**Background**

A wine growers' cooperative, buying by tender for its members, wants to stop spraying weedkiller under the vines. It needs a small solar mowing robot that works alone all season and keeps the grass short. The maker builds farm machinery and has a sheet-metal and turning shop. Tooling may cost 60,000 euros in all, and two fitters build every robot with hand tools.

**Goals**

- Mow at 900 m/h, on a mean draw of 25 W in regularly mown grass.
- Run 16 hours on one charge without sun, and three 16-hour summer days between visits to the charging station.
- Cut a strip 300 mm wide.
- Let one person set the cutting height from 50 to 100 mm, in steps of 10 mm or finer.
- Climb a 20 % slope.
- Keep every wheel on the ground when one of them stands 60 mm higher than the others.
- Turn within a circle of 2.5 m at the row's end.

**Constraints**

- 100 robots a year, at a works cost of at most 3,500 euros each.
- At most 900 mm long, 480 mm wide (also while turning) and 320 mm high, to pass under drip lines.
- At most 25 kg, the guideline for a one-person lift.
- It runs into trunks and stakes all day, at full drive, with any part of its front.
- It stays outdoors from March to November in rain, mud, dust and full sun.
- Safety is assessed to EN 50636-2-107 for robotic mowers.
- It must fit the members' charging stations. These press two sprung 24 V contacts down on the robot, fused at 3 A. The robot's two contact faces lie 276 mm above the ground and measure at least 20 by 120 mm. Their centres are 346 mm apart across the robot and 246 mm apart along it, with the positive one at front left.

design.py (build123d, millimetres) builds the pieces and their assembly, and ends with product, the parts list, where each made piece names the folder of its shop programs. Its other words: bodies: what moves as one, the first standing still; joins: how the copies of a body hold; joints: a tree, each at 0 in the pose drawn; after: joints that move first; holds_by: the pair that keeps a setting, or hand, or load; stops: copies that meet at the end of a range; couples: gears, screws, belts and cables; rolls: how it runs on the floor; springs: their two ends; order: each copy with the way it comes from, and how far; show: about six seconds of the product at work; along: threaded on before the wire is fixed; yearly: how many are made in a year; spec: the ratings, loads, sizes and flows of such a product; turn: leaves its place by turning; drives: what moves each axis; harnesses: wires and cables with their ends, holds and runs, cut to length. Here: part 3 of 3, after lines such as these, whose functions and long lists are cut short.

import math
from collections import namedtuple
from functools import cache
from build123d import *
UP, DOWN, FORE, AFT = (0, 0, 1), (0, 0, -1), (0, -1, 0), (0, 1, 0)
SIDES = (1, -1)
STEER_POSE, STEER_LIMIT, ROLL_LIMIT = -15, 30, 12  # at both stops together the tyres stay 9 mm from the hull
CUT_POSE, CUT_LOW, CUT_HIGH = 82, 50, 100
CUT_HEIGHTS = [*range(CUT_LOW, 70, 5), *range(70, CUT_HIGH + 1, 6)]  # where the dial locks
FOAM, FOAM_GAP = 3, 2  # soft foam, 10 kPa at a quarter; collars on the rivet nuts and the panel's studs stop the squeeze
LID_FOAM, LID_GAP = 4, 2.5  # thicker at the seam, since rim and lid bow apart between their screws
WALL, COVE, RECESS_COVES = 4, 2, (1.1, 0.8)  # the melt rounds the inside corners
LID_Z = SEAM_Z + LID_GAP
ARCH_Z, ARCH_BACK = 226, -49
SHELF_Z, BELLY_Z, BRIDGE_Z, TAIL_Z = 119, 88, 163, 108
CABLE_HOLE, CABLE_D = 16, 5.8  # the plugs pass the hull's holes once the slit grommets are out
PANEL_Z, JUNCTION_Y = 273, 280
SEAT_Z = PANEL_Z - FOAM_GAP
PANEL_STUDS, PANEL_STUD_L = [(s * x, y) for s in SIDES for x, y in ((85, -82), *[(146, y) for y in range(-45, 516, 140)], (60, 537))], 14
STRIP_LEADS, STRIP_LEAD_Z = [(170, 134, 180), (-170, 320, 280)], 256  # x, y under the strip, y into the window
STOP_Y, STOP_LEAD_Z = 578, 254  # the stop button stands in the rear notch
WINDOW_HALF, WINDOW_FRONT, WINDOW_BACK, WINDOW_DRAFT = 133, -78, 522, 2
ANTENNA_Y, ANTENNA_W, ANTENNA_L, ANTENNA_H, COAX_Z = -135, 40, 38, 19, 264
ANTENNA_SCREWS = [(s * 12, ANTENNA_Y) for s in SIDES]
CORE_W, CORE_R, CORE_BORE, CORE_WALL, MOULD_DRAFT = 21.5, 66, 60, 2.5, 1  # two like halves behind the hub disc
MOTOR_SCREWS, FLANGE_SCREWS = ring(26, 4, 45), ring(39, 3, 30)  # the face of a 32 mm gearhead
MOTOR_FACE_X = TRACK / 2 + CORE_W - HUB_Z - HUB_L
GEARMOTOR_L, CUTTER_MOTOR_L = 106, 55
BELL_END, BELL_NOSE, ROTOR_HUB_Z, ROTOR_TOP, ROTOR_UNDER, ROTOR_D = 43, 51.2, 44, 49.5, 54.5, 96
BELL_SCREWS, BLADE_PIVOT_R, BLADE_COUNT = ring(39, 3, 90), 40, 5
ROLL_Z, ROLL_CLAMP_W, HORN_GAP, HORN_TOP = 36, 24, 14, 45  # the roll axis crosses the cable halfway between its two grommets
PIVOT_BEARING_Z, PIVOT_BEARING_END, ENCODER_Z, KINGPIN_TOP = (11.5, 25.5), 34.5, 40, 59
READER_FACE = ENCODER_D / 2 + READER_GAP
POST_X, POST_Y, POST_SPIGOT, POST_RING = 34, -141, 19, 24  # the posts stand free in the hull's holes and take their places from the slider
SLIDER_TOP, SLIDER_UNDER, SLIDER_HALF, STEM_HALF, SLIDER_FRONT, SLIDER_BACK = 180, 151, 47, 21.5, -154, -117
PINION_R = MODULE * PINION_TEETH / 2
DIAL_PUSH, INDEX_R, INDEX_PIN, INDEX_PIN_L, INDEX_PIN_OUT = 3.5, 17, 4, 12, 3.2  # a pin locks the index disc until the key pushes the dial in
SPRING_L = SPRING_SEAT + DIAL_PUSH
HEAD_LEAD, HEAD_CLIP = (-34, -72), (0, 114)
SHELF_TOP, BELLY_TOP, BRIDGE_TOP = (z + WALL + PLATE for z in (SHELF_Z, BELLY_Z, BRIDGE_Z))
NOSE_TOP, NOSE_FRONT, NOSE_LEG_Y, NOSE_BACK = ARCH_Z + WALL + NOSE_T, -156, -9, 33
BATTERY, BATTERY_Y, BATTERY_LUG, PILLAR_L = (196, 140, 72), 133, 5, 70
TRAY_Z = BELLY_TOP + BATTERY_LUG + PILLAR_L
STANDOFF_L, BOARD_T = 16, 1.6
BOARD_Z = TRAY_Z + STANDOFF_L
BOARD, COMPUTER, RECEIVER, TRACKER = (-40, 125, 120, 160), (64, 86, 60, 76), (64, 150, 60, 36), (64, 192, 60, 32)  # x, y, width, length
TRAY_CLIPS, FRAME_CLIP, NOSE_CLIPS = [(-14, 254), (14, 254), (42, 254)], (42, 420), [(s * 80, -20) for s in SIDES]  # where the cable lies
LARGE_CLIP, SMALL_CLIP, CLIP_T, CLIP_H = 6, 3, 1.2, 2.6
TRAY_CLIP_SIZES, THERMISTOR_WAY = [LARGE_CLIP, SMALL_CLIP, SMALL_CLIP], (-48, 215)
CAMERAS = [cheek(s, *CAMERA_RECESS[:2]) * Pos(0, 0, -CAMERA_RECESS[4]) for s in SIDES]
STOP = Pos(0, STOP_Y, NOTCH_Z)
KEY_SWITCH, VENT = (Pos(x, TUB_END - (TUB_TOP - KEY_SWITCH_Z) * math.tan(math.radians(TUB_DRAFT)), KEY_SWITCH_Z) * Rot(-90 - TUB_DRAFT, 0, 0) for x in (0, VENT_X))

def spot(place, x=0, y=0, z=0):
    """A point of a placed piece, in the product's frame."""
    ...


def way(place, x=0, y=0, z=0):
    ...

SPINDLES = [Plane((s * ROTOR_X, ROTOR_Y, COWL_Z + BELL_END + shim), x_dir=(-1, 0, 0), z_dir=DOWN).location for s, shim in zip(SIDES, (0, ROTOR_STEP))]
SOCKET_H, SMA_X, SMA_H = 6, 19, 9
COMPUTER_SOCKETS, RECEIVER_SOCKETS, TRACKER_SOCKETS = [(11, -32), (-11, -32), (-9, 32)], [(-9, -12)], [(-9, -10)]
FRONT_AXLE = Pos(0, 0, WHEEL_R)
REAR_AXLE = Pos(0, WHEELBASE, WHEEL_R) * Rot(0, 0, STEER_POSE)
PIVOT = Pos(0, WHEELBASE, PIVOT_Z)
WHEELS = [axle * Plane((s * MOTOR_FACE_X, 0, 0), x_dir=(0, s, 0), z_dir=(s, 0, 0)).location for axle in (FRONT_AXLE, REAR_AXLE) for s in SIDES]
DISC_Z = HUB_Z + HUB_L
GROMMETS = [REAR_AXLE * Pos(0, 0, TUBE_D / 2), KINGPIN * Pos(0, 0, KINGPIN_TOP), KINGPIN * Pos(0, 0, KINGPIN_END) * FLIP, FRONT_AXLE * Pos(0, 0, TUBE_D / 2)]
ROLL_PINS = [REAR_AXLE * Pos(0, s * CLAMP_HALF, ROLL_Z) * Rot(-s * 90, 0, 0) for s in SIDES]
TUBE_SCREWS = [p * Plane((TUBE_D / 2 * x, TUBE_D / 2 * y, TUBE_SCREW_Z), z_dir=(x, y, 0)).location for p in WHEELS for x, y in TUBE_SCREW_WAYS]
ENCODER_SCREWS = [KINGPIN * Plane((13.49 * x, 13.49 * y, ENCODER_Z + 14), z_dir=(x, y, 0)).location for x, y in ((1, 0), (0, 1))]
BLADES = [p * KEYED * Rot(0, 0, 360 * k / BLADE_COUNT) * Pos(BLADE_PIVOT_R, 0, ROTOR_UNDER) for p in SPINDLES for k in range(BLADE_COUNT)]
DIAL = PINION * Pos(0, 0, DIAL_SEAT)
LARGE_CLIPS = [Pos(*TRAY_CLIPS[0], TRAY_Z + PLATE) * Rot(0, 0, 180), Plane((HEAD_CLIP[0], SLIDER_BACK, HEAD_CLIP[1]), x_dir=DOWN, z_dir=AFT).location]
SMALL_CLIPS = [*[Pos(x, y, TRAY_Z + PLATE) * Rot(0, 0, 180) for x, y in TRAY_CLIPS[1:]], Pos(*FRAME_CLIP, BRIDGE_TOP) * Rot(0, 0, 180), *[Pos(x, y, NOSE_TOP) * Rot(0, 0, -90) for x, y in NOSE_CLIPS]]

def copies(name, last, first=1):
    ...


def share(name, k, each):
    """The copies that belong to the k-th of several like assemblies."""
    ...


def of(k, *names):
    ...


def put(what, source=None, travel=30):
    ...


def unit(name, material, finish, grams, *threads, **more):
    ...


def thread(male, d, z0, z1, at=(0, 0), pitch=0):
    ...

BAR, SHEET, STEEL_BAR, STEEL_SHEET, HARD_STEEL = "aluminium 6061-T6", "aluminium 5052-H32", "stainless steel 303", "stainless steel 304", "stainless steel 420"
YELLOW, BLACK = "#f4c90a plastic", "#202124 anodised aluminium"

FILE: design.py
MADE = {
    "Hull": ("HDPE", YELLOW), "Lid": ("HDPE", YELLOW), "Cowl": ("HDPE", "#26272a plastic"),
    "Lid gasket": ("foam", "black rubber"), "Panel gasket": ("foam", "black rubber"), "Charging strip": (STEEL_SHEET, "stainless steel"),
    "Frame": (SHEET, "aluminium"), "Nose bracket": (SHEET, "aluminium"), "Tray": (SHEET, "aluminium"), "Main board": ("FR4", "green plastic"),
    "Axle tube": (BAR, BLACK), "Axle clamp": (BAR, BLACK), "Motor flange": (BAR, "aluminium"), "Bearing carrier": (BAR, BLACK), "Wheel shaft": (STEEL_BAR, "stainless steel"),
    "Hub": (BAR, "aluminium"), "Hub disc": (SHEET, "#9a9c94 anodised aluminium"), "Hub cap": (STEEL_SHEET, "stainless steel"), "Wheel core": ("PA6-GF30", "#2b2b2d plastic"), "Tyre": ("rubber NR", "#333335 rubber"),
    "Yoke": (STEEL_SHEET, "stainless steel"), "Kingpin": (STEEL_BAR, "stainless steel"), "Pivot housing": (BAR, "aluminium"),
    "Head plate": (BAR, BLACK), "Guard": (BAR, "aluminium"), "Bell": (BAR, "aluminium"), "Spindle": (STEEL_BAR, "stainless steel"), "Rotor": (BAR, BLACK), "Blade": (HARD_STEEL, "stainless steel"),
    "Head slider": (BAR, BLACK), "Post": (BAR, BLACK), "Rack": (HARD_STEEL, "stainless steel"), "Pinion": (HARD_STEEL, "stainless steel"), "Height dial": (STEEL_BAR, "blackened steel"),
    "Index disc": (STEEL_BAR, "stainless steel"), "Dial spring": (STEEL_SHEET, "stainless steel"), "Guard hoop": (SHEET, "aluminium"), "Bell shim": (SHEET, "aluminium"),
    "Drive dog": (HARD_STEEL, "stainless steel"), "Roll clamp": (BAR, BLACK)}
# Screws without a lock nut, the roll pins, blade screws and buffers go in with medium thread-locker.
STAINLESS = {
    "Lid screw": "ISO7380 M5x16", "Panel nut": "ISO10511 M4", "Strip screw": "ISO10642 M4x10", "Antenna screw": "ISO7380 M3x10", "Pinch bolt": "ISO4762 M6x25",
    "Axle bolt": "ISO4762 M6x16", "Bracket bolt": "ISO4762 M6x22", "Motor screw": "ISO10642 M3x10", "Flange screw": "ISO4762 M3x10", "Tube screw": "ISO7380 M3x8",
    "Hub screw": "ISO7380 M4x14", "End screw": "ISO7380 M4x8", "Wheel bolt": "ISO4762 M4x50", "Wheel nut": "ISO10511 M4", "Yoke screw": "ISO4762 M4x10", "Pivot bolt": "ISO4762 M5x16",
    "Encoder set screw": "ISO4026 M4x6", "Reader standoff": "STANDOFF M3x25", "Reader screw": "ISO4762 M3x12", "Cowl screw": "ISO7380 M4x8", "Bell screw": "ISO10642 M3x12", "Guard standoff": "STANDOFF M4x14",
    "Index pin": "ISO2338 4x12", "Guard screw": "ISO7380 M4x12", "Slider screw": "ISO7380 M5x12", "Post bolt": "ISO7380 M8x20", "Stop screw": "ISO7380 M6x12", "Rack bolt": "ISO7380 M5x12", "Battery stud": "STUD M5x15",
    "Tray screw": "ISO7380 M5x12", "Board standoff": "STANDOFF M3x16", "Board screw": "ISO7380 M3x8", "Clip stud": "STUD M4x15", "Clip nut": "ISO10511 M4", "Clip screw": "ISO7380 M4x8", "Steering stop": "ISO4762 M8x16"}
STANDARD = {
    "Cowl insert": "INSERT M4x4", "O-ring": "ORING 42x1.5", "Flange ring": "ORING 94x2.5", "Bolt ring": "ORING 11x2.5", "Post ring": "ORING 24x3",
    "Bearing inner ring": "BEARING 6001", "Bearing outer ring": "BEARING 6001", "Pivot inner ring": "BEARING 6002", "Pivot outer ring": "BEARING 6002"}
BEARING_SEALS = {"BEARING 6001": {"seals": "2RSL, low friction"}, "BEARING 6002": {"seals": "2RS"}}  # full-contact seals would drag on the cutter spindles
GEARMOTOR = "planetary gear motor, 32 mm gearhead 246:1 on a 22 mm DC motor, 12 V 10 W, 27 rpm, 2.5 N m, magnetic encoder, 6-pin socket"
CUTTER_MOTOR = "DC motor 32 mm, closed case IP54, 12 V 30 W, 3000 rpm, 0.1 N m"
PANEL = "solar panel 19 V 35 W, 641 x 316, 36 cells laminated on aluminium, with collared studs and 100k thermistor"
STOP_BUTTON = "emergency stop button 16 mm, short body, 29 mm head, twist release, 1 NC, IP65 with panel seal, for walls to 5 mm"
MAIN_SWITCH = "key switch 16 mm, off and on, key free in both, 1 NO, IP65 with panel seal, for walls to 5 mm"
ENCODER = "absolute magnetic ring encoder with reading head, 41 x 15, gap 0.1 to 1 mm, PWM output, 5 V"
POLYMER = ("filled pa6 with solid lubricant", "dark grey plastic")
CLIP_STEEL = ("spring steel", "blackened spring steel")
MOTOR_FACE = [thread(False, 3, 0, -6, at) for at in MOTOR_SCREWS]
UNITS = {
    "Gearmotor": unit(GEARMOTOR, "steel", "steel", 300, *MOTOR_FACE), "Gearmotor shaft": unit(GEARMOTOR, "steel", "steel", 6),
    "Cutter motor": unit(CUTTER_MOTOR, "steel", "steel", 230, *MOTOR_FACE), "Cutter motor shaft": unit(CUTTER_MOTOR, "steel", "steel", 6),
    "Solar panel": unit(PANEL, "aluminium", "#e4e6ea plastic", 1250, *[thread(True, 4, -FOAM_GAP, -PANEL_STUD_L, at) for at in PANEL_STUDS]), "Solar cells": unit(PANEL, "glass", "#171b29 plastic", 120),
    "Battery": unit("lithium-ion battery pack 4S20P, 14.4 V 70 Ah 1 kWh, with protection board and thermistor", "ABS", "#2458a6 plastic", 4200),
    "Computer": unit("camera computer with 4G, Wi-Fi and Bluetooth modem and aerials, 5 V 3 W", "FR4", "#1d5b34 plastic", 95),
    "Receiver": unit("four-constellation RTK GNSS receiver module, 5 V 0.6 W", "FR4", "#1d5b34 plastic", 18),
    "Tracker": unit("GNSS theft tracker module with its own protected cell, 5 V 0.3 W", "FR4", "black plastic", 40),
    "Cutter driver": unit("DC motor driver card 24 V 5 A, with brake and current monitor, 8 pins", "FR4", "green plastic", 9),
    "Antenna": unit("active GNSS antenna, screw mount, IP67, with sealing pad and lead", "ASA", "#1e1f22 plastic", 60, *[thread(False, 3, 0, 7, (x, 0)) for x, _ in ANTENNA_SCREWS]),
    "Camera": unit("USB colour camera in an M16 barrel with panel seal, IP67, 5 V 0.5 W", "aluminium", "black plastic", 16, thread(True, 16, 0, -12, pitch=1)),
    "Ring nut": unit("thin panel nut M16x1, hexagon 19, 2.5 thick, brass", "brass", "nickel", 2.6, thread(False, 16, 0, 2.5, pitch=1)),
    **{name: unit(f"closed-end knurled heat-set insert M{d} x 8", "stainless steel", "stainless steel", 1.2, thread(False, d, 0, -7)) for name, d in (("Side mount", 5), ("Strip insert", 4))},
    "Stop switch": unit(STOP_BUTTON, "pa6", "black plastic", 6, thread(True, 16, 0, -8, pitch=1)), "Stop button": unit(STOP_BUTTON, "pa6", "red plastic", 6),
    "Stop nut": unit("slotted locking ring M16x1, 19.5 across, 3 thick, brass", "brass", "nickel", 2.4, thread(False, 16, 0, 3, pitch=1)),
    "Key switch": unit(MAIN_SWITCH, "zinc die casting", "nickel", 18, thread(True, 16, 0, -8, pitch=1)), "Key barrel": unit(MAIN_SWITCH, "zinc die casting", "nickel", 8),
    "Vent": unit("screw-in membrane vent M16x1, IP67 with panel seal", "pa6", "black plastic", 4, thread(True, 16, 0, -10, pitch=1)),
    "Nut washer": unit("flat washer 16 x 19.5 x 1, EPDM", "rubber", "black rubber", 0.1),
    "Warning label": unit("warning label 70 x 34, press stop before reaching under, UV-stable polyethylene film for welding to polyethylene with hot air", "HDPE", "#e4e6ea plastic", 0.5),
    "Encoder ring": unit(ENCODER, "mild steel S235", "blackened steel", 112, *[{"male": False, "d": 4, "pitch": 0.7, "from": [13.5 * x, 13.5 * y, 14], "to": [7.5 * x, 7.5 * y, 14]} for x, y in ((1, 0), (0, 1))]),
    "Encoder reader": unit(ENCODER, "zinc die casting", "zinc", 32),
    "Rivet nut": unit("blind rivet nut M5, 2.5 mm spacer head, stainless, as set", "stainless steel", "stainless steel", 2.9, thread(False, 5, LID_GAP, -11.5)),
    "Hull grommet": unit("slit sealing grommet for a 16 mm hole, cable or wire bundle to 6 mm, soft gel core", "rubber", "black rubber", 1.7),
    "Grommet": unit("push-in sealing grommet for a 9 mm hole, 6 mm cable", "rubber", "black rubber", 0.5),
    "Rack grommet": unit("push-in sealing grommet for a 16 mm hole, 12 mm rod", "rubber", "black rubber", 0.8),
    "Axle sleeve": unit("spacer ring 6.4 x 10 x 4, stainless, graded from 3.2 to 4.8 long in steps of 0.2", "stainless steel", "stainless steel", 1.5),
    "Pivot sleeve": unit("spacer ring 5.3 x 10 x 4, stainless, graded from 3.2 to 4.8 long in steps of 0.2", "stainless steel", "stainless steel", 1.8),
    "Screw cap": unit("snap-in sealing plug for an 11 mm hole", "silicone", YELLOW, 0.2), "Lead seal": unit("single-wire sealing grommet for a 5 mm hole", "silicone", "black rubber", 0.1),
    "Bearing spacer": unit("spacer ring 12 x 16 x 5", "steel", "steel", 3.4), "Pivot spacer": unit("spacer ring 15 x 19 x 5", "steel", "steel", 4),
    "Outer spacer": unit("spacer ring 24 x 28 x 5", "steel", "steel", 6), "Pivot outer spacer": unit("spacer ring 28 x 32 x 5", "steel", "steel", 7),
    "Shaft circlip": unit("shaft circlip DIN 471 12 x 1, groove 11.5 x 1.1", *CLIP_STEEL, 0.5), "Bore circlip": unit("bore circlip DIN 472 28 x 1.2, groove 29.4 x 1.3", *CLIP_STEEL, 1.8),
    "Kingpin circlip": unit("shaft circlip DIN 471 15 x 1, groove 14.3 x 1.1", *CLIP_STEEL, 0.7), "Pivot circlip": unit("bore circlip DIN 472 32 x 1.2, groove 33.7 x 1.3", *CLIP_STEEL, 2.3),
    "Key": unit("parallel key DIN6885 A 3 x 3 x 10, steel C45", "steel C45", "bright steel", 0.7),
    "Wheel seal": unit("rotary shaft seal 12 x 22 x 7, type AS, nbr", "rubber", "black rubber", 4), "Pivot seal": unit("rotary shaft seal 20 x 35 x 7, type AS, nbr", "rubber", "black rubber", 9),

    "Roll bush": unit("flanged plain bush 10 x 12 x 7, flange 18, plastic", *POLYMER, 0.6), "Pinion bush": unit("flanged plain bush 10 x 12 x 12, flange 18, plastic", *POLYMER, 0.8),
    "Post bush": unit("flanged plain bush 16 x 18 x 12, flange 24, plastic", *POLYMER, 1.2),
    "Roll pin": unit("shoulder screw 10 x 10, M8, ISO 7379, stainless", "stainless steel", "stainless steel", 20, thread(True, 8, -2.8, -13)),
    "Blade screw": unit("low-head shoulder screw 5 x 1, M4, stainless", "stainless steel", "stainless steel", 1.6, thread(True, 4, 0, -5)),
    "Buffer": unit("crowned polyamide stop 15 x 20 with steel stud M4 x 6", "pa6", "black plastic", 5, thread(True, 4, 0, -6)),
    "Buffer shim": unit("laminated shim 4.3 x 15 x 1, peels by 0.05", "stainless steel", "stainless steel", 1.3),
    "Steering stop spacer": unit("spacer ring 8.4 x 13 x 6, stainless", "stainless steel", "stainless steel", 3.7),
    "Sealing washer": unit("sealing washer 4 x 12 x 1.5, EPDM on a stainless back", "rubber", "black rubber", 0.5), "Antenna washer": unit("sealing washer 3 x 7 x 1.5, EPDM", "rubber", "black rubber", 0.1),
    "Rotor washer": unit("large washer ISO 7093 M4", "stainless steel", "stainless steel", 0.8), "Stop washer": unit("large washer ISO 7093 M6", "stainless steel", "stainless steel", 2.8),
    "Dial pin": unit("slotted spring pin ISO 8752 2.5 x 22", "spring steel", "steel", 0.5), "Disc pin": unit("slotted spring pin ISO 8752 2.5 x 16", "spring steel", "steel", 0.4),
    "Pillar": unit("hexagon standoff M5 x 70, female-female, 8 across flats", "zinc steel", "zinc steel", 26, thread(False, 5, 0, 12), thread(False, 5, PILLAR_L, PILLAR_L - 12)),
    "Large clip": unit("nylon P-clip 6 mm, 10 wide, M4, black", "pa6", "black plastic", 0.6, flexible=True), "Small clip": unit("nylon P-clip 3 mm, 10 wide, M4, black", "pa6", "black plastic", 0.5, flexible=True)}

WHEEL_NAMES = ["front left wheel", "front right wheel", "rear left wheel", "rear right wheel"]
ROTOR_NAMES = ["left rotor", "right rotor"]
Stack = namedtuple("Stack", "k place motor stub housing shaft")
DRIVE_STACKS = [Stack(k, p, *of(k, "Gearmotor", "Gearmotor shaft", "Bearing carrier", "Wheel shaft")) for k, p in enumerate(WHEELS, 1)]
DRIVE_STACKS += [Stack(k + 4, p, *of(k, "Cutter motor", "Cutter motor shaft", "Bell", "Spindle")) for k, p in enumerate(SPINDLES, 1)]


def standing(s):
    """What stands still of a wheel drive or spindle."""
    sealed = [*of(s.k, "Wheel seal", "O-ring"), *share("Tube screw", s.k, 3)] if s.k <= 4 else []
    return [s.motor, s.housing, *of(s.k, "Motor flange", "Bore circlip", "Outer spacer"), *share("Motor screw", s.k, 4), *share("Flange screw", s.k, 3), *share("Bearing outer ring", s.k, 2), *sealed]


def turning(s):
    wheel = [*of(s.k, "Hub", "Hub disc", "Hub cap", "Tyre"), *share("Hub screw", s.k, 4), *share("Wheel core", s.k, 2), *share("Wheel bolt", s.k, 6), *share("Wheel nut", s.k, 6)]
    rotor = [*of(s.k - 4, "Rotor", "Rotor washer"), *share("Blade screw", s.k - 4, BLADE_COUNT)]
    return [s.shaft, s.stub, *of(s.k, "Drive dog", "Bearing spacer", "Shaft circlip", "Key", "End screw"), *share("Bearing inner ring", s.k, 2), *(wheel if s.k <= 4 else rotor)]


def drive_steps(s):
    k, out, back, side = s.k, way(s.place, z=1), way(s.place, z=-1), way(s.place, y=1)
    return [
        {"group": f"shaft {k}", "steps": [
            put(s.shaft), put(of(2 * k - 1, "Bearing inner ring", "Bearing outer ring"), out, 50), put(of(k, "Bearing spacer", "Outer spacer"), out, 45),
            put(of(2 * k, "Bearing inner ring", "Bearing outer ring"), out, 40), put(f"Shaft circlip-{k}", out), put(f"Key-{k}", side)]},
        {"group": f"motor {k}", "steps": [put([s.motor, s.stub]), put(f"Motor flange-{k}", out), put(share("Motor screw", k, 4), out), put(f"Drive dog-{k}", out)]},
        {"group": f"drive {k}", "steps": [
            put(s.housing), put(f"@shaft {k}", back, 70), put(f"Bore circlip-{k}", back), *([put(f"Wheel seal-{k}", out), put(f"O-ring-{k}", back)] if k <= 4 else []),
            put(f"@motor {k}", back), put(share("Flange screw", k, 3), back, 120)]}]


def axle_steps(a):
    """The front (1) or rear (2) axle with its two drives."""
    axle, clamps = (FRONT_AXLE, REAR_AXLE)[a - 1], ({1: "Axle clamp-1", 2: "Axle clamp-2"}, {3: "Roll clamp-1"})[a - 1]
    steps = [put(f"Axle tube-{a}")]
    for (k, name), s in zip(clamps.items(), SIDES):
        steps += [put(name, way(axle, x=s), 185), put(f"Pinch bolt-{k}", DOWN, 50)]
    steps.append(put(["Grommet-4", *copies("Bolt ring", 4)] if a == 1 else "Grommet-1", UP))
    for k in (2 * a - 1, 2 * a):
        out = way(WHEELS[k - 1], z=1)
        steps += [put(f"@drive {k}", out, 145), *[put(f"Tube screw-{n + 1}", way(TUBE_SCREWS[n], z=1)) for n in range(3 * k - 3, 3 * k)], put(f"Hub-{k}", out)]
    return [*drive_steps(DRIVE_STACKS[2 * a - 2]), *drive_steps(DRIVE_STACKS[2 * a - 1]), {"group": f"axle {a}", "steps": steps}]


def wheel_steps(k):
    out, back = way(WHEELS[k - 1], z=1), way(WHEELS[k - 1], z=-1)
    return [
        {"group": f"wheel {k}", "steps": [
            put(f"Wheel core-{2 * k - 1}"), put(f"Tyre-{k}", out, 50), put(f"Wheel core-{2 * k}", out), put(f"Hub disc-{k}", out), put(share("Wheel bolt", k, 6), back, 60), put(share("Wheel nut", k, 6), out)]},
        put(f"@wheel {k}", out, 60), put(f"Hub cap-{k}", out), put([*share("Hub screw", k, 4), f"End screw-{k}"], out)]


# The lid lies beside the hull on its leads. Boards and battery lift out; unplugged, the head comes off by three bolts and each axle by four, with their cables.
# A wheel drive pulls out of its tube and unplugs. Guard and blades are changed from below, with the key switched off and drawn.
ORDER = [
    put("Hull-1"), put(copies("Rivet nut", 10), UP), put(copies("Side mount", 2), (1, 0, 0)), put(copies("Side mount", 4, 3), (-1, 0, 0)),
    *[step for k, p in enumerate(CAMERAS, 1) for step in (put(f"Camera-{k}", way(p, z=1), 40), *[{"put": [c], "path": [way(p, z=-24), [0, 0, 40]]} for c in of(k, "Nut washer", "Ring nut")])],
    put(["Key switch-1", "Key barrel-1"], way(KEY_SWITCH, z=1), 60), put("Vent-1", way(VENT, z=1), 40), *[put(copies(name, 4, 3), way(VENT, z=-1), 40) for name in ("Nut washer", "Ring nut")],
    put(copies("Hull grommet", 2), UP), put("Rack grommet-1", DOWN),
    {"group": "frame", "steps": [put("Frame-1"), put(copies("Battery stud", 4) + copies("Reader standoff", 2) + ["Clip stud-4"], DOWN)]}, put("@frame", UP, 170),
    *axle_steps(1), put(copies("Axle sleeve", 4), DOWN), put("@axle 1", DOWN, 60), put(copies("Axle bolt", 2), UP),
    {"group": "nose", "steps": [put("Nose bracket-1"), put(copies("Clip stud", 6, 5), DOWN)]}, {"put": ["@nose"], "path": [[0, 8, 0], [0, 0, 130]]}, put(copies("Bracket bolt", 2), UP),
    {"group": "pivot", "steps": [
        put("Pivot housing-1"), put("Flange ring-1", UP), put(of(2, "Pivot inner ring", "Pivot outer ring"), DOWN, 40), put(of(1, "Pivot spacer", "Pivot outer spacer"), DOWN), put(of(1, "Pivot inner ring", "Pivot outer ring"), DOWN),
        put("Pivot circlip-1", DOWN), put("Pivot seal-1", DOWN), put("Kingpin-1", DOWN, 70), put("Kingpin circlip-1", UP), put("Grommet-3", DOWN),
        put(copies("Steering stop spacer", 2), DOWN), put(copies("Steering stop", 2), DOWN),
        put("Yoke-1", DOWN), put(copies("Yoke screw", 4), DOWN), put(copies("Buffer shim", 2), DOWN), put(copies("Buffer", 2), DOWN), *[put(f"Roll bush-{k}", way(p, z=-1), 15) for k, p in enumerate(ROLL_PINS, 1)]]},
    *axle_steps(2),
    {"group": "bogie", "steps": [put("@pivot"), put("@axle 2", DOWN, 60), *[put(f"Roll pin-{k}", way(p, z=1)) for k, p in enumerate(ROLL_PINS, 1)]]},
    put(copies("Pivot sleeve", 4), DOWN), put("@bogie", DOWN, 120), put(copies("Pivot bolt", 4), UP), put("Encoder ring-1", UP), *[put(f"Encoder set screw-{k}", way(p, z=1), 12) for k, p in enumerate(ENCODER_SCREWS, 1)],
    put("Grommet-2", UP), put("Encoder reader-1", UP), put(copies("Reader screw", 2), UP),
    *drive_steps(DRIVE_STACKS[4]), *drive_steps(DRIVE_STACKS[5]),
    {"group": "slider", "steps": [
        put("Head slider-1"), put(copies("Post bush", 2), UP), put(copies("Post bush", 4, 3), DOWN), put("Pinion bush-1", AFT, 40), put("Index pin-1", AFT),
        put(copies("Post", 2), UP, 80), put(copies("Stop washer", 2), DOWN), put(copies("Stop screw", 2), DOWN),
        put("Rack-1", UP, 80), put(copies("Post ring", 2), UP), put("Pinion-1", AFT, 60), put("Index disc-1", AFT), put("Disc pin-1", UP),
        put("Dial spring-1", FORE), put("Height dial-1", FORE), put("Dial pin-1", UP), put("Large clip-2", AFT), put("Clip screw-1", AFT)]},
    {"group": "cowl", "steps": [put("Cowl-1"), put(copies("Cowl insert", 4), DOWN)]},
    {"group": "guard", "steps": [put("Guard-1"), put("Guard hoop-1", UP), put("Guard hoop-2", UP)]},
    {"group": "head", "steps": [
        put("Head plate-1"), put(copies("Guard standoff", 6), UP), put("Bell shim-1", UP), put("@drive 5", UP), put("@drive 6", UP), put(copies("Bell screw", 6), DOWN), put("@slider", UP, 110), put(copies("Slider screw", 3), DOWN),
        put("@cowl", UP, 150), put(copies("Cowl screw", 4), DOWN), put(copies("Rotor", 2), DOWN), put(copies("Rotor washer", 2), DOWN), put(copies("End screw", 6, 5), DOWN),
        put(copies("Blade", 10), DOWN), put(copies("Blade screw", 10), DOWN), put("@guard", DOWN), put(copies("Guard screw", 6), DOWN)]},
    put("@head", DOWN, 110), put([*copies("Post bolt", 2), "Rack bolt-1"], UP),
    put("Battery-1", UP, 160), put(copies("Pillar", 4), UP, 150),
    {"group": "tray", "steps": [put("Tray-1"), put(copies("Board standoff", 18) + copies("Clip stud", 3), DOWN)]}, put("@tray", UP, 90), put(copies("Tray screw", 4), UP),
    {"group": "board", "steps": [put("Main board-1"), put(copies("Cutter driver", 2), UP)]}, put("@board", UP, 70), put(["Computer-1", "Receiver-1", "Tracker-1"], UP, 70), put(copies("Board screw", 18), UP),
    put(["Large clip-1", *copies("Small clip", 5)], UP), put(copies("Clip nut", 6), UP),
    {"group": "lid", "steps": [
        put("Lid-1"), put(copies("Warning label", 2), UP), put(copies("Strip insert", 4) + copies("Lead seal", 2), UP), put("Lead seal-3", FORE), put(["Stop switch-1", "Stop button-1"], UP), put("Nut washer-5", DOWN), put("Stop nut-1", DOWN),
        put("Panel gasket-1", UP), put(["Solar panel-1", "Solar cells-1"], UP), put(copies("Sealing washer", 14), DOWN), put(copies("Panel nut", 14), DOWN),
        put(copies("Charging strip", 2), UP), put(copies("Strip screw", 4), UP), put("Antenna-1", UP), put(copies("Antenna washer", 2), DOWN), put(copies("Antenna screw", 2), DOWN)]},
    put("Lid gasket-1", UP), put("@lid", UP, 50), put(copies("Lid screw", 10), UP, 50), put(copies("Screw cap", 10), UP),
    *[step for k in range(1, 5) for step in wheel_steps(k)]]

PRESSED = [
    *[(c, s.shaft) for s in DRIVE_STACKS for c in share("Bearing inner ring", s.k, 2)],  # the outer rings slide in, between a shoulder and a circlip
    *[of(k, "Wheel seal", "Bearing carrier") for k in range(1, 5)], ("Grommet-4", "Axle tube-1"), ("Grommet-1", "Axle tube-2"), *[(c, f"Tyre-{k}") for k in range(1, 5) for c in share("Wheel core", k, 2)],
    *[(c, host) for host, many in {
        "Hull-1": [*copies("Side mount", 4), *copies("Hull grommet", 2), "Rack grommet-1"],
        "Lid-1": copies("Strip insert", 4) + copies("Lead seal", 3), "Cowl-1": copies("Cowl insert", 4), "Head plate-1": copies("Guard standoff", 6),
        "Frame-1": copies("Battery stud", 4) + copies("Reader standoff", 2) + ["Clip stud-4"], "Nose bracket-1": copies("Clip stud", 6, 5),
        "Tray-1": copies("Board standoff", 18) + copies("Clip stud", 3), "Yoke-1": copies("Roll bush", 2),
        "Kingpin-1": [*copies("Pivot inner ring", 2), *copies("Grommet", 3, 2)], "Pivot housing-1": ["Pivot seal-1"],
        "Head slider-1": [*copies("Post bush", 4), "Pinion bush-1", "Index pin-1"], "Height dial-1": ["Dial pin-1"], "Index disc-1": ["Disc pin-1"], "Pinion-1": ["Dial pin-1", "Disc pin-1"]}.items() for c in many]]
SNAPPED = [*[pair for s in DRIVE_STACKS for pair in ((f"Shaft circlip-{s.k}", s.shaft), (f"Bore circlip-{s.k}", s.housing))], of(1, "Kingpin circlip", "Kingpin"), of(1, "Pivot circlip", "Pivot housing"),
           *[(c, "Lid-1") for c in copies("Screw cap", 10)]]
LIFT = math.radians(PINION_R)  # mm of height for a degree of the dial
STEER_RANGE, HEIGHT_RANGE = [-STEER_LIMIT - STEER_POSE, STEER_LIMIT - STEER_POSE], [CUT_LOW - CUT_POSE, CUT_HIGH - CUT_POSE]

# Wiring
# Rails: battery 14.4 V by XT60; motor rail 14.4 V, 10.6 A and 16.2 A at peak, through a 20 A fuse, a soft-start transistor and a 30 A relay;
#   behind a 5 A fuse of their own, 5 V 3 A from a step-down converter, 3.3 V 0.8 A, and the charger, 16.4 V 2 A from the panel (19 V 1.8 A, tracked by
#   its thermistor) or the two docking strips (24 V, 3 A fuse), both in harness Lid.
# Wheel motors, 1.05 A and 1.65 A at peak: one DRV8870 each; their encoders go to the controller's timers. Each axle has one jacketed cable.
# Cutter motors, 3.2 A and 4.8 A at peak: one 5 A driver card each. Harness Head.
# The stop button (harness Lid) opens both relay and transistor; the relay's rest contact then brakes all motors through a resistor.
# The key switch (harness Key) shuts the 5 V converter down, and with it the relay. The steering encoder goes to an interrupt input (harness Steering).
# Computer, receiver and tracker take 5 V and a serial line each; the cameras reach the computer by USB, the antenna the receiver by coax.
WIRED = "Clip nut-1"  # the hull is wired after this step
WHEEL_CORES = [("M1", "red", 1.05), ("M2", "black", 1.05), ("VENC", "orange", 0.02), ("GND", "grey", 0.02), ("A", "yellow", 0.01), ("B", "white", 0.01)]
WHEEL_PLUGS = "red housing on the left, white on the right"
WHEEL_LEAD = 195  # it reaches out of the tube's end, and lies looped round the motor once the drive is in


def plug(ref, **more):
    return {"board": "Main board-1", "ref": ref, **more}


def lead(copy, at, out, row=(1, 0, 0), by="lead", **more):
    return {"on": copy, "by": by, "at": list(at), "out": list(out), "row": list(row), **more}


def socket(copy, place, at, by):
    return lead(copy, (place[0] + at[0], place[1] + at[1], BOARD_Z + BOARD_T + SOCKET_H), UP, by=by)


def clip(d, k, beside=0):
    name, place = (f"Large clip-{k}", LARGE_CLIPS[k - 1]) if d == LARGE_CLIP else (f"Small clip-{k}", SMALL_CLIPS[k - 1])
    return {"by": name, "at": spot(place, beside, 0, d / 2 + CLIP_T), "along": way(place, y=1)}


def pad(copy, at, along):
    return {"by": "tape", "on": copy, "at": list(at), "along": list(along)}


def axle_harness(name, axle, body, after, wheels, holds, run, fork, along):
    """One cable serves both drives of an axle. wheels: each motor's copy number, its plug on the board and the way there."""
    ends = {"low": {"by": "strip", "at": spot(axle, z=8), "along": DOWN, "body": body}, "high": {"by": "strip", "at": fork, "along": along}}
    runs, wires, cores = [["low", *run, "high"]], [], []
    for s, (m, (k, ref, tail)) in zip(SIDES, wheels.items()):
        ends[m] = lead(f"Gearmotor-{k}", spot(axle, s * (MOTOR_FACE_X - GEARMOTOR_L)), way(axle, x=-s), way(axle, y=1), "JST PH 6", keyed=WHEEL_PLUGS)
        ends[ref] = plug(ref, fitted_in_place=True, after=WIRED, keyed=WHEEL_PLUGS)
        loop = [spot(axle, s * x, s * y, z) for x, y, z in ((11, -7, -3), (24, -16, -3), (56, -16, -3), (67, 0, -16), (56, 16, -2), (22, 16, 3))]
        runs += [[m, WHEEL_LEAD, *loop, "low"], ["high", *tail, ref]]
        for pin, (core, colour, amps) in enumerate(WHEEL_CORES, 1):
            net, size, n = f"{m}_{core}", f"AWG26 {colour} flex", str(len(cores) + 1)
            wires += [[net, f"{m}.{pin}", f"low.{n}", size, amps], [f"{net}>{core}" if core in ("VENC", "GND") else net, f"high.{n}", f"{ref}.{pin}", size, amps]]
            cores.append([net, n, n, colour, amps])
    return {"name": name, "after": after, "ends": ends, "holds": holds, "runs": runs, "wires": wires,
            "cables": [{"kind": "12x0.14 robot cable", "d": CABLE_D, "from": "low", "to": "high", "cores": cores}]}


def link(name, ref, end, run, nets, amps, size="AWG24", **more):
    """A harness that joins a plug of the main board to one unit, pin for pin."""
    colours = ("red", "black", "yellow", "white", "green")
    return {"name": name, "after": WIRED, "ends": {"board": plug(ref), "unit": end}, "runs": [["unit", *run, "board"]], **more,
            "wires": [[net, f"board.{k}", f"unit.{k}", f"{size} {colour} silicone", amps if k < 3 else 0.01] for k, (net, colour) in enumerate(zip(nets, colours), 1)]}


HARNESSES = [
    axle_harness("Front axle", FRONT_AXLE, "body", "Grommet-4", {"FL": (1, "J3", [95, [0, 12, 212], [-1, 38, 218]]), "FR": (2, "J4", [100, [-6, 12, 212], [-18, 38, 218]])},
                 {"hull": {"by": "Hull grommet-1", "at": [0, 0, SHELF_Z + WALL / 2], "along": UP, "after": "@axle 1"}}, [25, "hull", 59], [0, 0, 180], UP),
    axle_harness("Rear axle", REAR_AXLE, "rear axle", "Grommet-1", {"RL": (3, "J11", [85, [-8, 222, 196], [-4, 210, 216]]), "RR": (4, "J12", [85, [-20, 222, 196], [-24, 210, 216]])},
                 {"axle": {"by": "Grommet-1", "at": spot(GROMMETS[0], z=-1.5), "along": UP}, "kingpin": {"by": "Grommet-3", "at": spot(GROMMETS[2], z=-1.5), "along": UP, "after": "@axle 2"},
                  "clip": {**clip(LARGE_CLIP, 1), "after": WIRED}},
                 [16, "axle", 29.6, "kingpin", 240, spot(GROMMETS[1]), [-2, 354, 236], [-8, 320, 205], [-13, 285, 180], "clip", 20], spot(LARGE_CLIPS[0], 0, 20, LARGE_CLIP / 2 + CLIP_T), FORE),
    {"name": "Head", "after": "Slider screw-1",
     "ends": {"board": plug("J5", after=WIRED),
              **{m: lead(f"Cutter motor-{k}", spot(SPINDLES[k - 1], 0, 16, 9 - CUTTER_MOTOR_L), AFT, pitch=2.5) for k, m in enumerate(("CL", "CR"), 1)}},
     "holds": {"fork": {"at": [HEAD_CLIP[0] - 16, SLIDER_BACK + 4.5, HEAD_CLIP[1]], "along": (1, 0, 0)}, "clip": clip(LARGE_CLIP, 2),
               "hull": {"by": "Hull grommet-2", "at": [*HEAD_LEAD, ARCH_Z + WALL / 2], "along": UP, "after": "@head"}},
     "runs": [{"via": ["CL", 160, [52, -85, 176], [16, -96, 156], [-20, -98, 142], [-34, -108, 126], "fork"], "cover": "braid"}, {"via": ["CR", 110, [-56, -84, 172], [-40, -96, 142], [-33, -108, 122], "fork"], "cover": "braid"},
              {"via": ["fork", 16.2, "clip", 205, [24, -100, 112], [20, -76, 114], [-12, -70, 132], [-32, -72, 172], "hull", 170, [-36, -50, 256], [-44, 5, 240], [-50, 40, 228], "board"], "cover": "braid"}],
     "wires": [[f"{m}_M{pin}", f"board.{2 * n + pin}", f"{m}.{pin}", f"AWG20 {colour} silicone", 3.2] for n, m in enumerate(("CR", "CL")) for pin, colour in ((1, "red"), (2, "black"))]},
    {"name": "Battery", "after": WIRED, "ends": {"board": plug("J1"), "pack": lead("Battery-1", (-BATTERY[0] / 2, 150, 150), (-1, 0, 0), AFT, pitch=5)},
     "runs": [["pack", 175, [-130, 154, 180], [-116, 172, 226], [-92, 190, 238], "board"]],
     "wires": [["GND", "board.1", "pack.1", "AWG12 black silicone", 11], ["VBAT", "board.2", "pack.2", "AWG12 red silicone", 11]]},
    link("Battery thermistor", "J13", lead("Battery-1", (THERMISTOR_WAY[0], BATTERY_Y + BATTERY[1] / 2, 150), AFT, pitch=1.5), [100, [*THERMISTOR_WAY, TRAY_Z], [-52, 213, 198], [-60, 205, 212]], ["NTC", "GND"], 0.01),
    link("Key", "J6", lead("Key switch-1", spot(KEY_SWITCH, z=-31.5), way(KEY_SWITCH, z=-1), by="solder", pitch=8), [140, [30, 480, 182], "rear", 91, "pad", 80, "tray", 105, [34, 224, 196], [20, 200, 218]], ["KEY_FEED", "KEY"], 0.01, "AWG22",
         holds={"rear": clip(SMALL_CLIP, 3), "pad": pad("Frame-1", (FRAME_CLIP[0], 330, BRIDGE_TOP + 1.8), AFT), "tray": clip(SMALL_CLIP, 2)}),
    link("Steering", "J7", lead("Encoder reader-1", spot(PIVOT, 0, -READER_FACE - 25, ENCODER_Z + 5), FORE, pitch=1.5), [88, "tray", 125, [8, 222, 200], [6, 190, 224]], ["+5V", "GND", "STEER"], 0.03,
         holds={"tray": clip(SMALL_CLIP, 1)}),
    link("Tracker", "J8", socket("Tracker-1", TRACKER, TRACKER_SOCKETS[0], "JST PH 4"), [80, [34, 170, 222]], ["+5V", "GND", "TRACK_TX", "TRACK_RX"], 0.06),
    link("Receiver", "J9", socket("Receiver-1", RECEIVER, RECEIVER_SOCKETS[0], "JST PH 5"), [80, [34, 139, 222]], ["+5V", "GND", "GNSS_TX", "GNSS_RX", "PPS"], 0.12),
    link("Computer", "J10", socket("Computer-1", COMPUTER, COMPUTER_SOCKETS[2], "JST XH 4"), [80, [34, 114, 224]], ["+5V", "GND", "LINK_TX", "LINK_RX"], 0.8),
    *[{"name": name, "after": WIRED, "holds": {"clip": clip(SMALL_CLIP, k + 3), **pads},
       "ends": {"camera": lead(f"Camera-{k}", spot(CAMERAS[k - 1], z=-24), way(CAMERAS[k - 1], z=-1), UP), "computer": socket("Computer-1", COMPUTER, COMPUTER_SOCKETS[k - 1], "USB-C")},
       "runs": [["camera", 145, [s * 128, -60, 226], [s * 110, -26, 234], "clip", *over, "computer"]], "cables": [{"kind": "USB cable", "d": 3, "from": "camera", "to": "computer", "amps": 0.1}]}
      for name, k, s, over, pads in (("Left camera", 1, 1, [130, [54, 0, 244], [68, 36, 252]], {}),
                                     ("Right camera", 2, -1, [66, "pad", 130, [30, 20, 250]], {"pad": pad("Nose bracket-1", (-15, NOSE_CLIPS[1][1], NOSE_TOP + 1.7), (1, 0, 0))}))],
    {"name": "Lid", "after": "Panel nut-1",
     "ends": {"board": plug("J2", after="@lid"), "panel": lead("Solar panel-1", (0, JUNCTION_Y - 18, PANEL_Z - 7), FORE, pitch=3),
              "stop": lead("Stop switch-1", spot(STOP, 0, -1.4, -11), FORE, by="solder", pitch=8),
              **{m: lead(f"Charging strip-{k}", (x, y, SEAT_Z), DOWN, by="weld") for k, m, (x, y, _) in zip((1, 2), ("plus", "minus"), STRIP_LEADS)}},  # by spot-welded nickel tabs
     "holds": {"fork": {"at": [0, 232, PANEL_Z - 5], "along": FORE}, "pad": pad("Solar panel-1", (0, 212, PANEL_Z - 2.5), FORE),
               "left": pad("Solar panel-1", (80, 200, PANEL_Z - 1.1), (-1, 0, 0)), "right": pad("Solar panel-1", (-80, 270, PANEL_Z - 1.1), (1, 0, 0)),
               "tail": pad("Solar panel-1", (-30, 470, PANEL_Z - 1.5), FORE), "rib": pad("Lid-1", (-45, 331, LID_Z - 1.5), FORE)},
     "runs": [["panel", 31, "fork"], ["plus", 185, [168, 152, 255], [145, 180, STRIP_LEAD_Z], [120, 181, STRIP_LEAD_Z], "left", 115, [30, 250, 266], "fork"],
              ["minus", 180, [-168, 304, 255], [-145, 280, STRIP_LEAD_Z], [-120, 279, STRIP_LEAD_Z], "right", 100, [-36, 256, 266], "fork"],
              ["stop", 125, [0, WINDOW_BACK + 10, STOP_LEAD_Z], [0, WINDOW_BACK - 6, STOP_LEAD_Z], "tail", 150, [-42, 375, 243], "rib", 125, [-42, 290, 243], [-22, 254, 260], "fork"],
              {"via": ["fork", 21, "pad", 510, [8, 182, 260], [50, 168, 250], [98, 188, 246], [108, 240, 240], [68, 282, 240], [0, 288, 242], [-62, 278, 240], [-78, 238, 236], [-54, 206, 228], "board"], "cover": "braid"}],
     "wires": [["PV", "board.1", "panel.1", "AWG22 red silicone", 1.8], ["GND", "board.2", "panel.2", "AWG22 black silicone", 1.8],
               ["DOCK", "board.3", "plus.1", "AWG22 orange silicone", 1.5], ["GND", "board.4", "minus.1", "AWG22 black silicone", 1.5],
               *[[f"PV_T{k}", f"board.{k + 4}", f"panel.{k + 2}", "AWG24 white silicone", 0.01] for k in (1, 2)],
               ["STOP_FEED", "board.7", "stop.1", "AWG24 yellow silicone", 0.2], ["STOP", "board.8", "stop.2", "AWG24 yellow silicone", 0.2]]},
    {"name": "Antenna", "after": "Antenna screw-1",
     "ends": {"antenna": lead("Antenna-1", (0, ANTENNA_Y + ANTENNA_L / 2, COAX_Z), AFT), "receiver": lead("Receiver-1", (RECEIVER[0] + SMA_X, RECEIVER[1], BOARD_Z + BOARD_T + SMA_H), UP, AFT, by="SMA", after="@lid", fitted_in_place=True)},
     "holds": {"first": pad("Solar panel-1", (4, -44, PANEL_Z - 1.2), AFT), "pad": pad("Solar panel-1", (100, 40, PANEL_Z - 1.2), AFT)},
     "runs": [["antenna", 74, [0, -76, COAX_Z], "first", 142, [52, -2, 268], "pad", 300, [108, 90, 238], [120, 108, 195], [132, 135, 170], [134, 165, 195], [120, 164, 232], [96, 156, 236], "receiver"]],
     "cables": [{"kind": "coax", "d": 1.8, "from": "antenna", "to": "receiver", "amps": 0.02}]}]


product = {
    "name": "Solar vineyard mowing robot",
    "yearly": 100,
    "pieces": {
        **{name: {"folder": name.lower().replace(" ", "_"), "material": material, "finish": finish} for name, (material, finish) in MADE.items()},
        **{name: {"bought": size, "finish": "stainless steel"} for name, size in STAINLESS.items()},
        **{name: {"bought": size, **BEARING_SEALS.get(size, {})} for name, size in STANDARD.items()},
        **UNITS},
    "bodies": {
        "body": ["Hull-1"],
        "yoke": ["Yoke-1", "Kingpin-1", "Pivot spacer-1", "Kingpin circlip-1", "Encoder ring-1", *copies("Grommet", 3, 2),
                 *copies("Encoder set screw", 2), *copies("Pivot inner ring", 2), *copies("Yoke screw", 4), *copies("Buffer", 2), *copies("Buffer shim", 2), *copies("Roll bush", 2)],
        "rear axle": ["Axle tube-2", "Grommet-1", "Roll clamp-1", "Pinch bolt-3", *copies("Roll pin", 2), *standing(DRIVE_STACKS[2]), *standing(DRIVE_STACKS[3])],
        "head": ["Head plate-1", "Head slider-1", "Cowl-1", "Guard-1", "Pinion bush-1", "Large clip-2", "Clip screw-1", *copies("Slider screw", 3), *copies("Bell screw", 6),
                 *of(1, "Index pin", "Dial spring", "Bell shim"), *copies("Guard hoop", 2),
                 *[c for name in ("Cowl insert", "Cowl screw", "Post bush") for c in copies(name, 4)], *[c for name in ("Guard standoff", "Guard screw") for c in copies(name, 6)],
                 *standing(DRIVE_STACKS[4]), *standing(DRIVE_STACKS[5])],
        "dial": ["Pinion-1", "Height dial-1", "Dial pin-1", "Index disc-1", "Disc pin-1"],
        "stop button": ["Stop button-1"],
        "key barrel": ["Key barrel-1"],
        **{name: turning(s) for name, s in zip(WHEEL_NAMES + ROTOR_NAMES, DRIVE_STACKS)},
        **{f"blade {k}": [f"Blade-{k}"] for k in range(1, len(BLADES) + 1)}},
    "joins": [
        *[[*pair, "press"] for pair in PRESSED], *[[c, "Hull-1", "crimp"] for c in copies("Rivet nut", 10)],
        *[[c, "Axle tube-1", "clamp"] for c in copies("Axle clamp", 2)], ["Roll clamp-1", "Axle tube-2", "clamp"],
        *[[c, "Guard-1", "weld"] for c in copies("Guard hoop", 2)], *[[f"Drive dog-{s.k}", s.stub, "glue"] for s in DRIVE_STACKS],
        *[[c, "Lid-1", "weld"] for c in copies("Warning label", 2)],
        *[[c, "Main board-1", "solder"] for c in copies("Cutter driver", 2)], *[[*pair, "snap"] for pair in SNAPPED],
        ["Solar cells-1", "Solar panel-1", "glue"]],  # the cells come laminated into the panel
    "joints": [
        {"name": "steer", "type": "hinge", "on": "body", "moves": "yoke", "at": spot(PIVOT), "axis": UP, "range": STEER_RANGE, "holds_by": "load"},
        {"name": "axle roll", "type": "hinge", "on": "yoke", "moves": "rear axle", "at": spot(REAR_AXLE, z=ROLL_Z), "axis": way(REAR_AXLE, y=1), "range": [-ROLL_LIMIT, ROLL_LIMIT], "holds_by": "load"},
        *[{"name": name, "type": "hinge", "on": on, "moves": name, "at": spot(p, z=DISC_Z - CORE_W), "axis": way(p, z=s)}
          for name, p, s, on in zip(WHEEL_NAMES, WHEELS, SIDES * 2, ("body", "body", "rear axle", "rear axle"))],
        {"name": "height", "type": "slide", "on": "body", "moves": "head", "at": [POST_X, POST_Y, SLIDER_TOP], "axis": UP, "range": HEIGHT_RANGE},
        {"name": "dial", "type": "turn-slide", "on": "head", "moves": "dial", "at": spot(DIAL), "axis": AFT, "range": {"slide": [0, DIAL_PUSH], "turn": [z / LIFT for z in HEIGHT_RANGE]},
         "after": {"dial.slide": DIAL_PUSH}, "holds_by": ["Index disc-1", "Index pin-1"]},
        *[{"name": name, "type": "hinge", "on": "head", "moves": name, "at": spot(p, z=ROTOR_TOP), "axis": DOWN} for name, p in zip(ROTOR_NAMES, SPINDLES)],
        *[{"name": f"blade {k + 1}", "type": "hinge", "on": ROTOR_NAMES[k // BLADE_COUNT], "moves": f"blade {k + 1}", "at": spot(p), "axis": UP} for k, p in enumerate(BLADES)],
        {"name": "key", "type": "hinge", "on": "body", "moves": "key barrel", "at": spot(KEY_SWITCH), "axis": way(KEY_SWITCH, z=-1), "range": [0, 90], "holds_by": ["Key switch-1", "Key barrel-1"]},
        {"name": "stop", "type": "slide", "on": "body", "moves": "stop button", "at": spot(STOP), "axis": way(STOP, z=-1), "range": [0, 4]}],
    "stops": [
        *[{"joint": "steer", "at": at, "between": ["Yoke-1", "Steering stop-1"]} for at in STEER_RANGE],
        *[{"joint": "axle roll", "at": -s * ROLL_LIMIT, "between": ["Axle tube-2", f"Buffer-{k}"]} for k, s in enumerate(SIDES, 1)],
        {"joint": "dial.slide", "at": 0, "between": ["Pinion-1", "Pinion bush-1"]}, {"joint": "dial.slide", "at": DIAL_PUSH, "between": ["Height dial-1", "Head slider-1"]},
        {"joint": "height", "at": HEIGHT_RANGE[0], "between": ["Post bush-3", "Stop washer-1"]}, {"joint": "height", "at": HEIGHT_RANGE[1], "between": ["Post bush-1", "Post-1"]}],
    "couples": [{"follows": "height", "drive": "dial.turn", "ratio": LIFT, "between": ["Rack-1", "Pinion-1"]}],
    "springs": [{"copy": "Dial spring-1", "from": ["head", spot(DIAL, z=-SPRING_L)], "to": ["dial", spot(DIAL)]}],
    "drives": [
        *[{"joint": name, "by": [s.motor, s.stub], "rated": 2.5, "peak": 4, "speed": 163} for name, s in zip(WHEEL_NAMES, DRIVE_STACKS)],  # 900 m/h
        *[{"joint": name, "by": [s.motor, s.stub], "rated": 0.1, "peak": 0.15, "speed": 18000} for name, s in zip(ROTOR_NAMES, DRIVE_STACKS[4:])]],
    "rolls": {"along": FORE, "wheels": [[name, f"Tyre-{k}"] for k, name in enumerate(WHEEL_NAMES, 1)]},
    "harnesses": HARNESSES,
    "order": ORDER,
    "show": [
        {"move": {"dial.slide": DIAL_PUSH}, "seconds": 0.3},
        {"move": {"steer": -STEER_POSE, "dial.turn": (CUT_HEIGHTS[1] - CUT_POSE) / LIFT}, "seconds": 1},
        {"move": {"dial.slide": 0, "left rotor": 360, "right rotor": 360}, "seconds": 0.4},
        {"move": {"roll": 400, "left rotor": 3240, "right rotor": 3240}, "seconds": 2.2, "steady": True},
        {"move": {"roll": 480, "steer": 40, "left rotor": 4680, "right rotor": 4680}, "seconds": 1.1},
        {"move": {"roll": 540, "steer": 10, "left rotor": 5760, "right rotor": 5760}, "seconds": 0.9},
        {"move": {"roll": 560, "steer": 0, "left rotor": 6120, "right rotor": 6120}, "seconds": 0.6}],
    "spec": {"size": [780, None, None], "grams": 23000, "volts": 14.4, "watts": 25, "run_hours": 16},
}
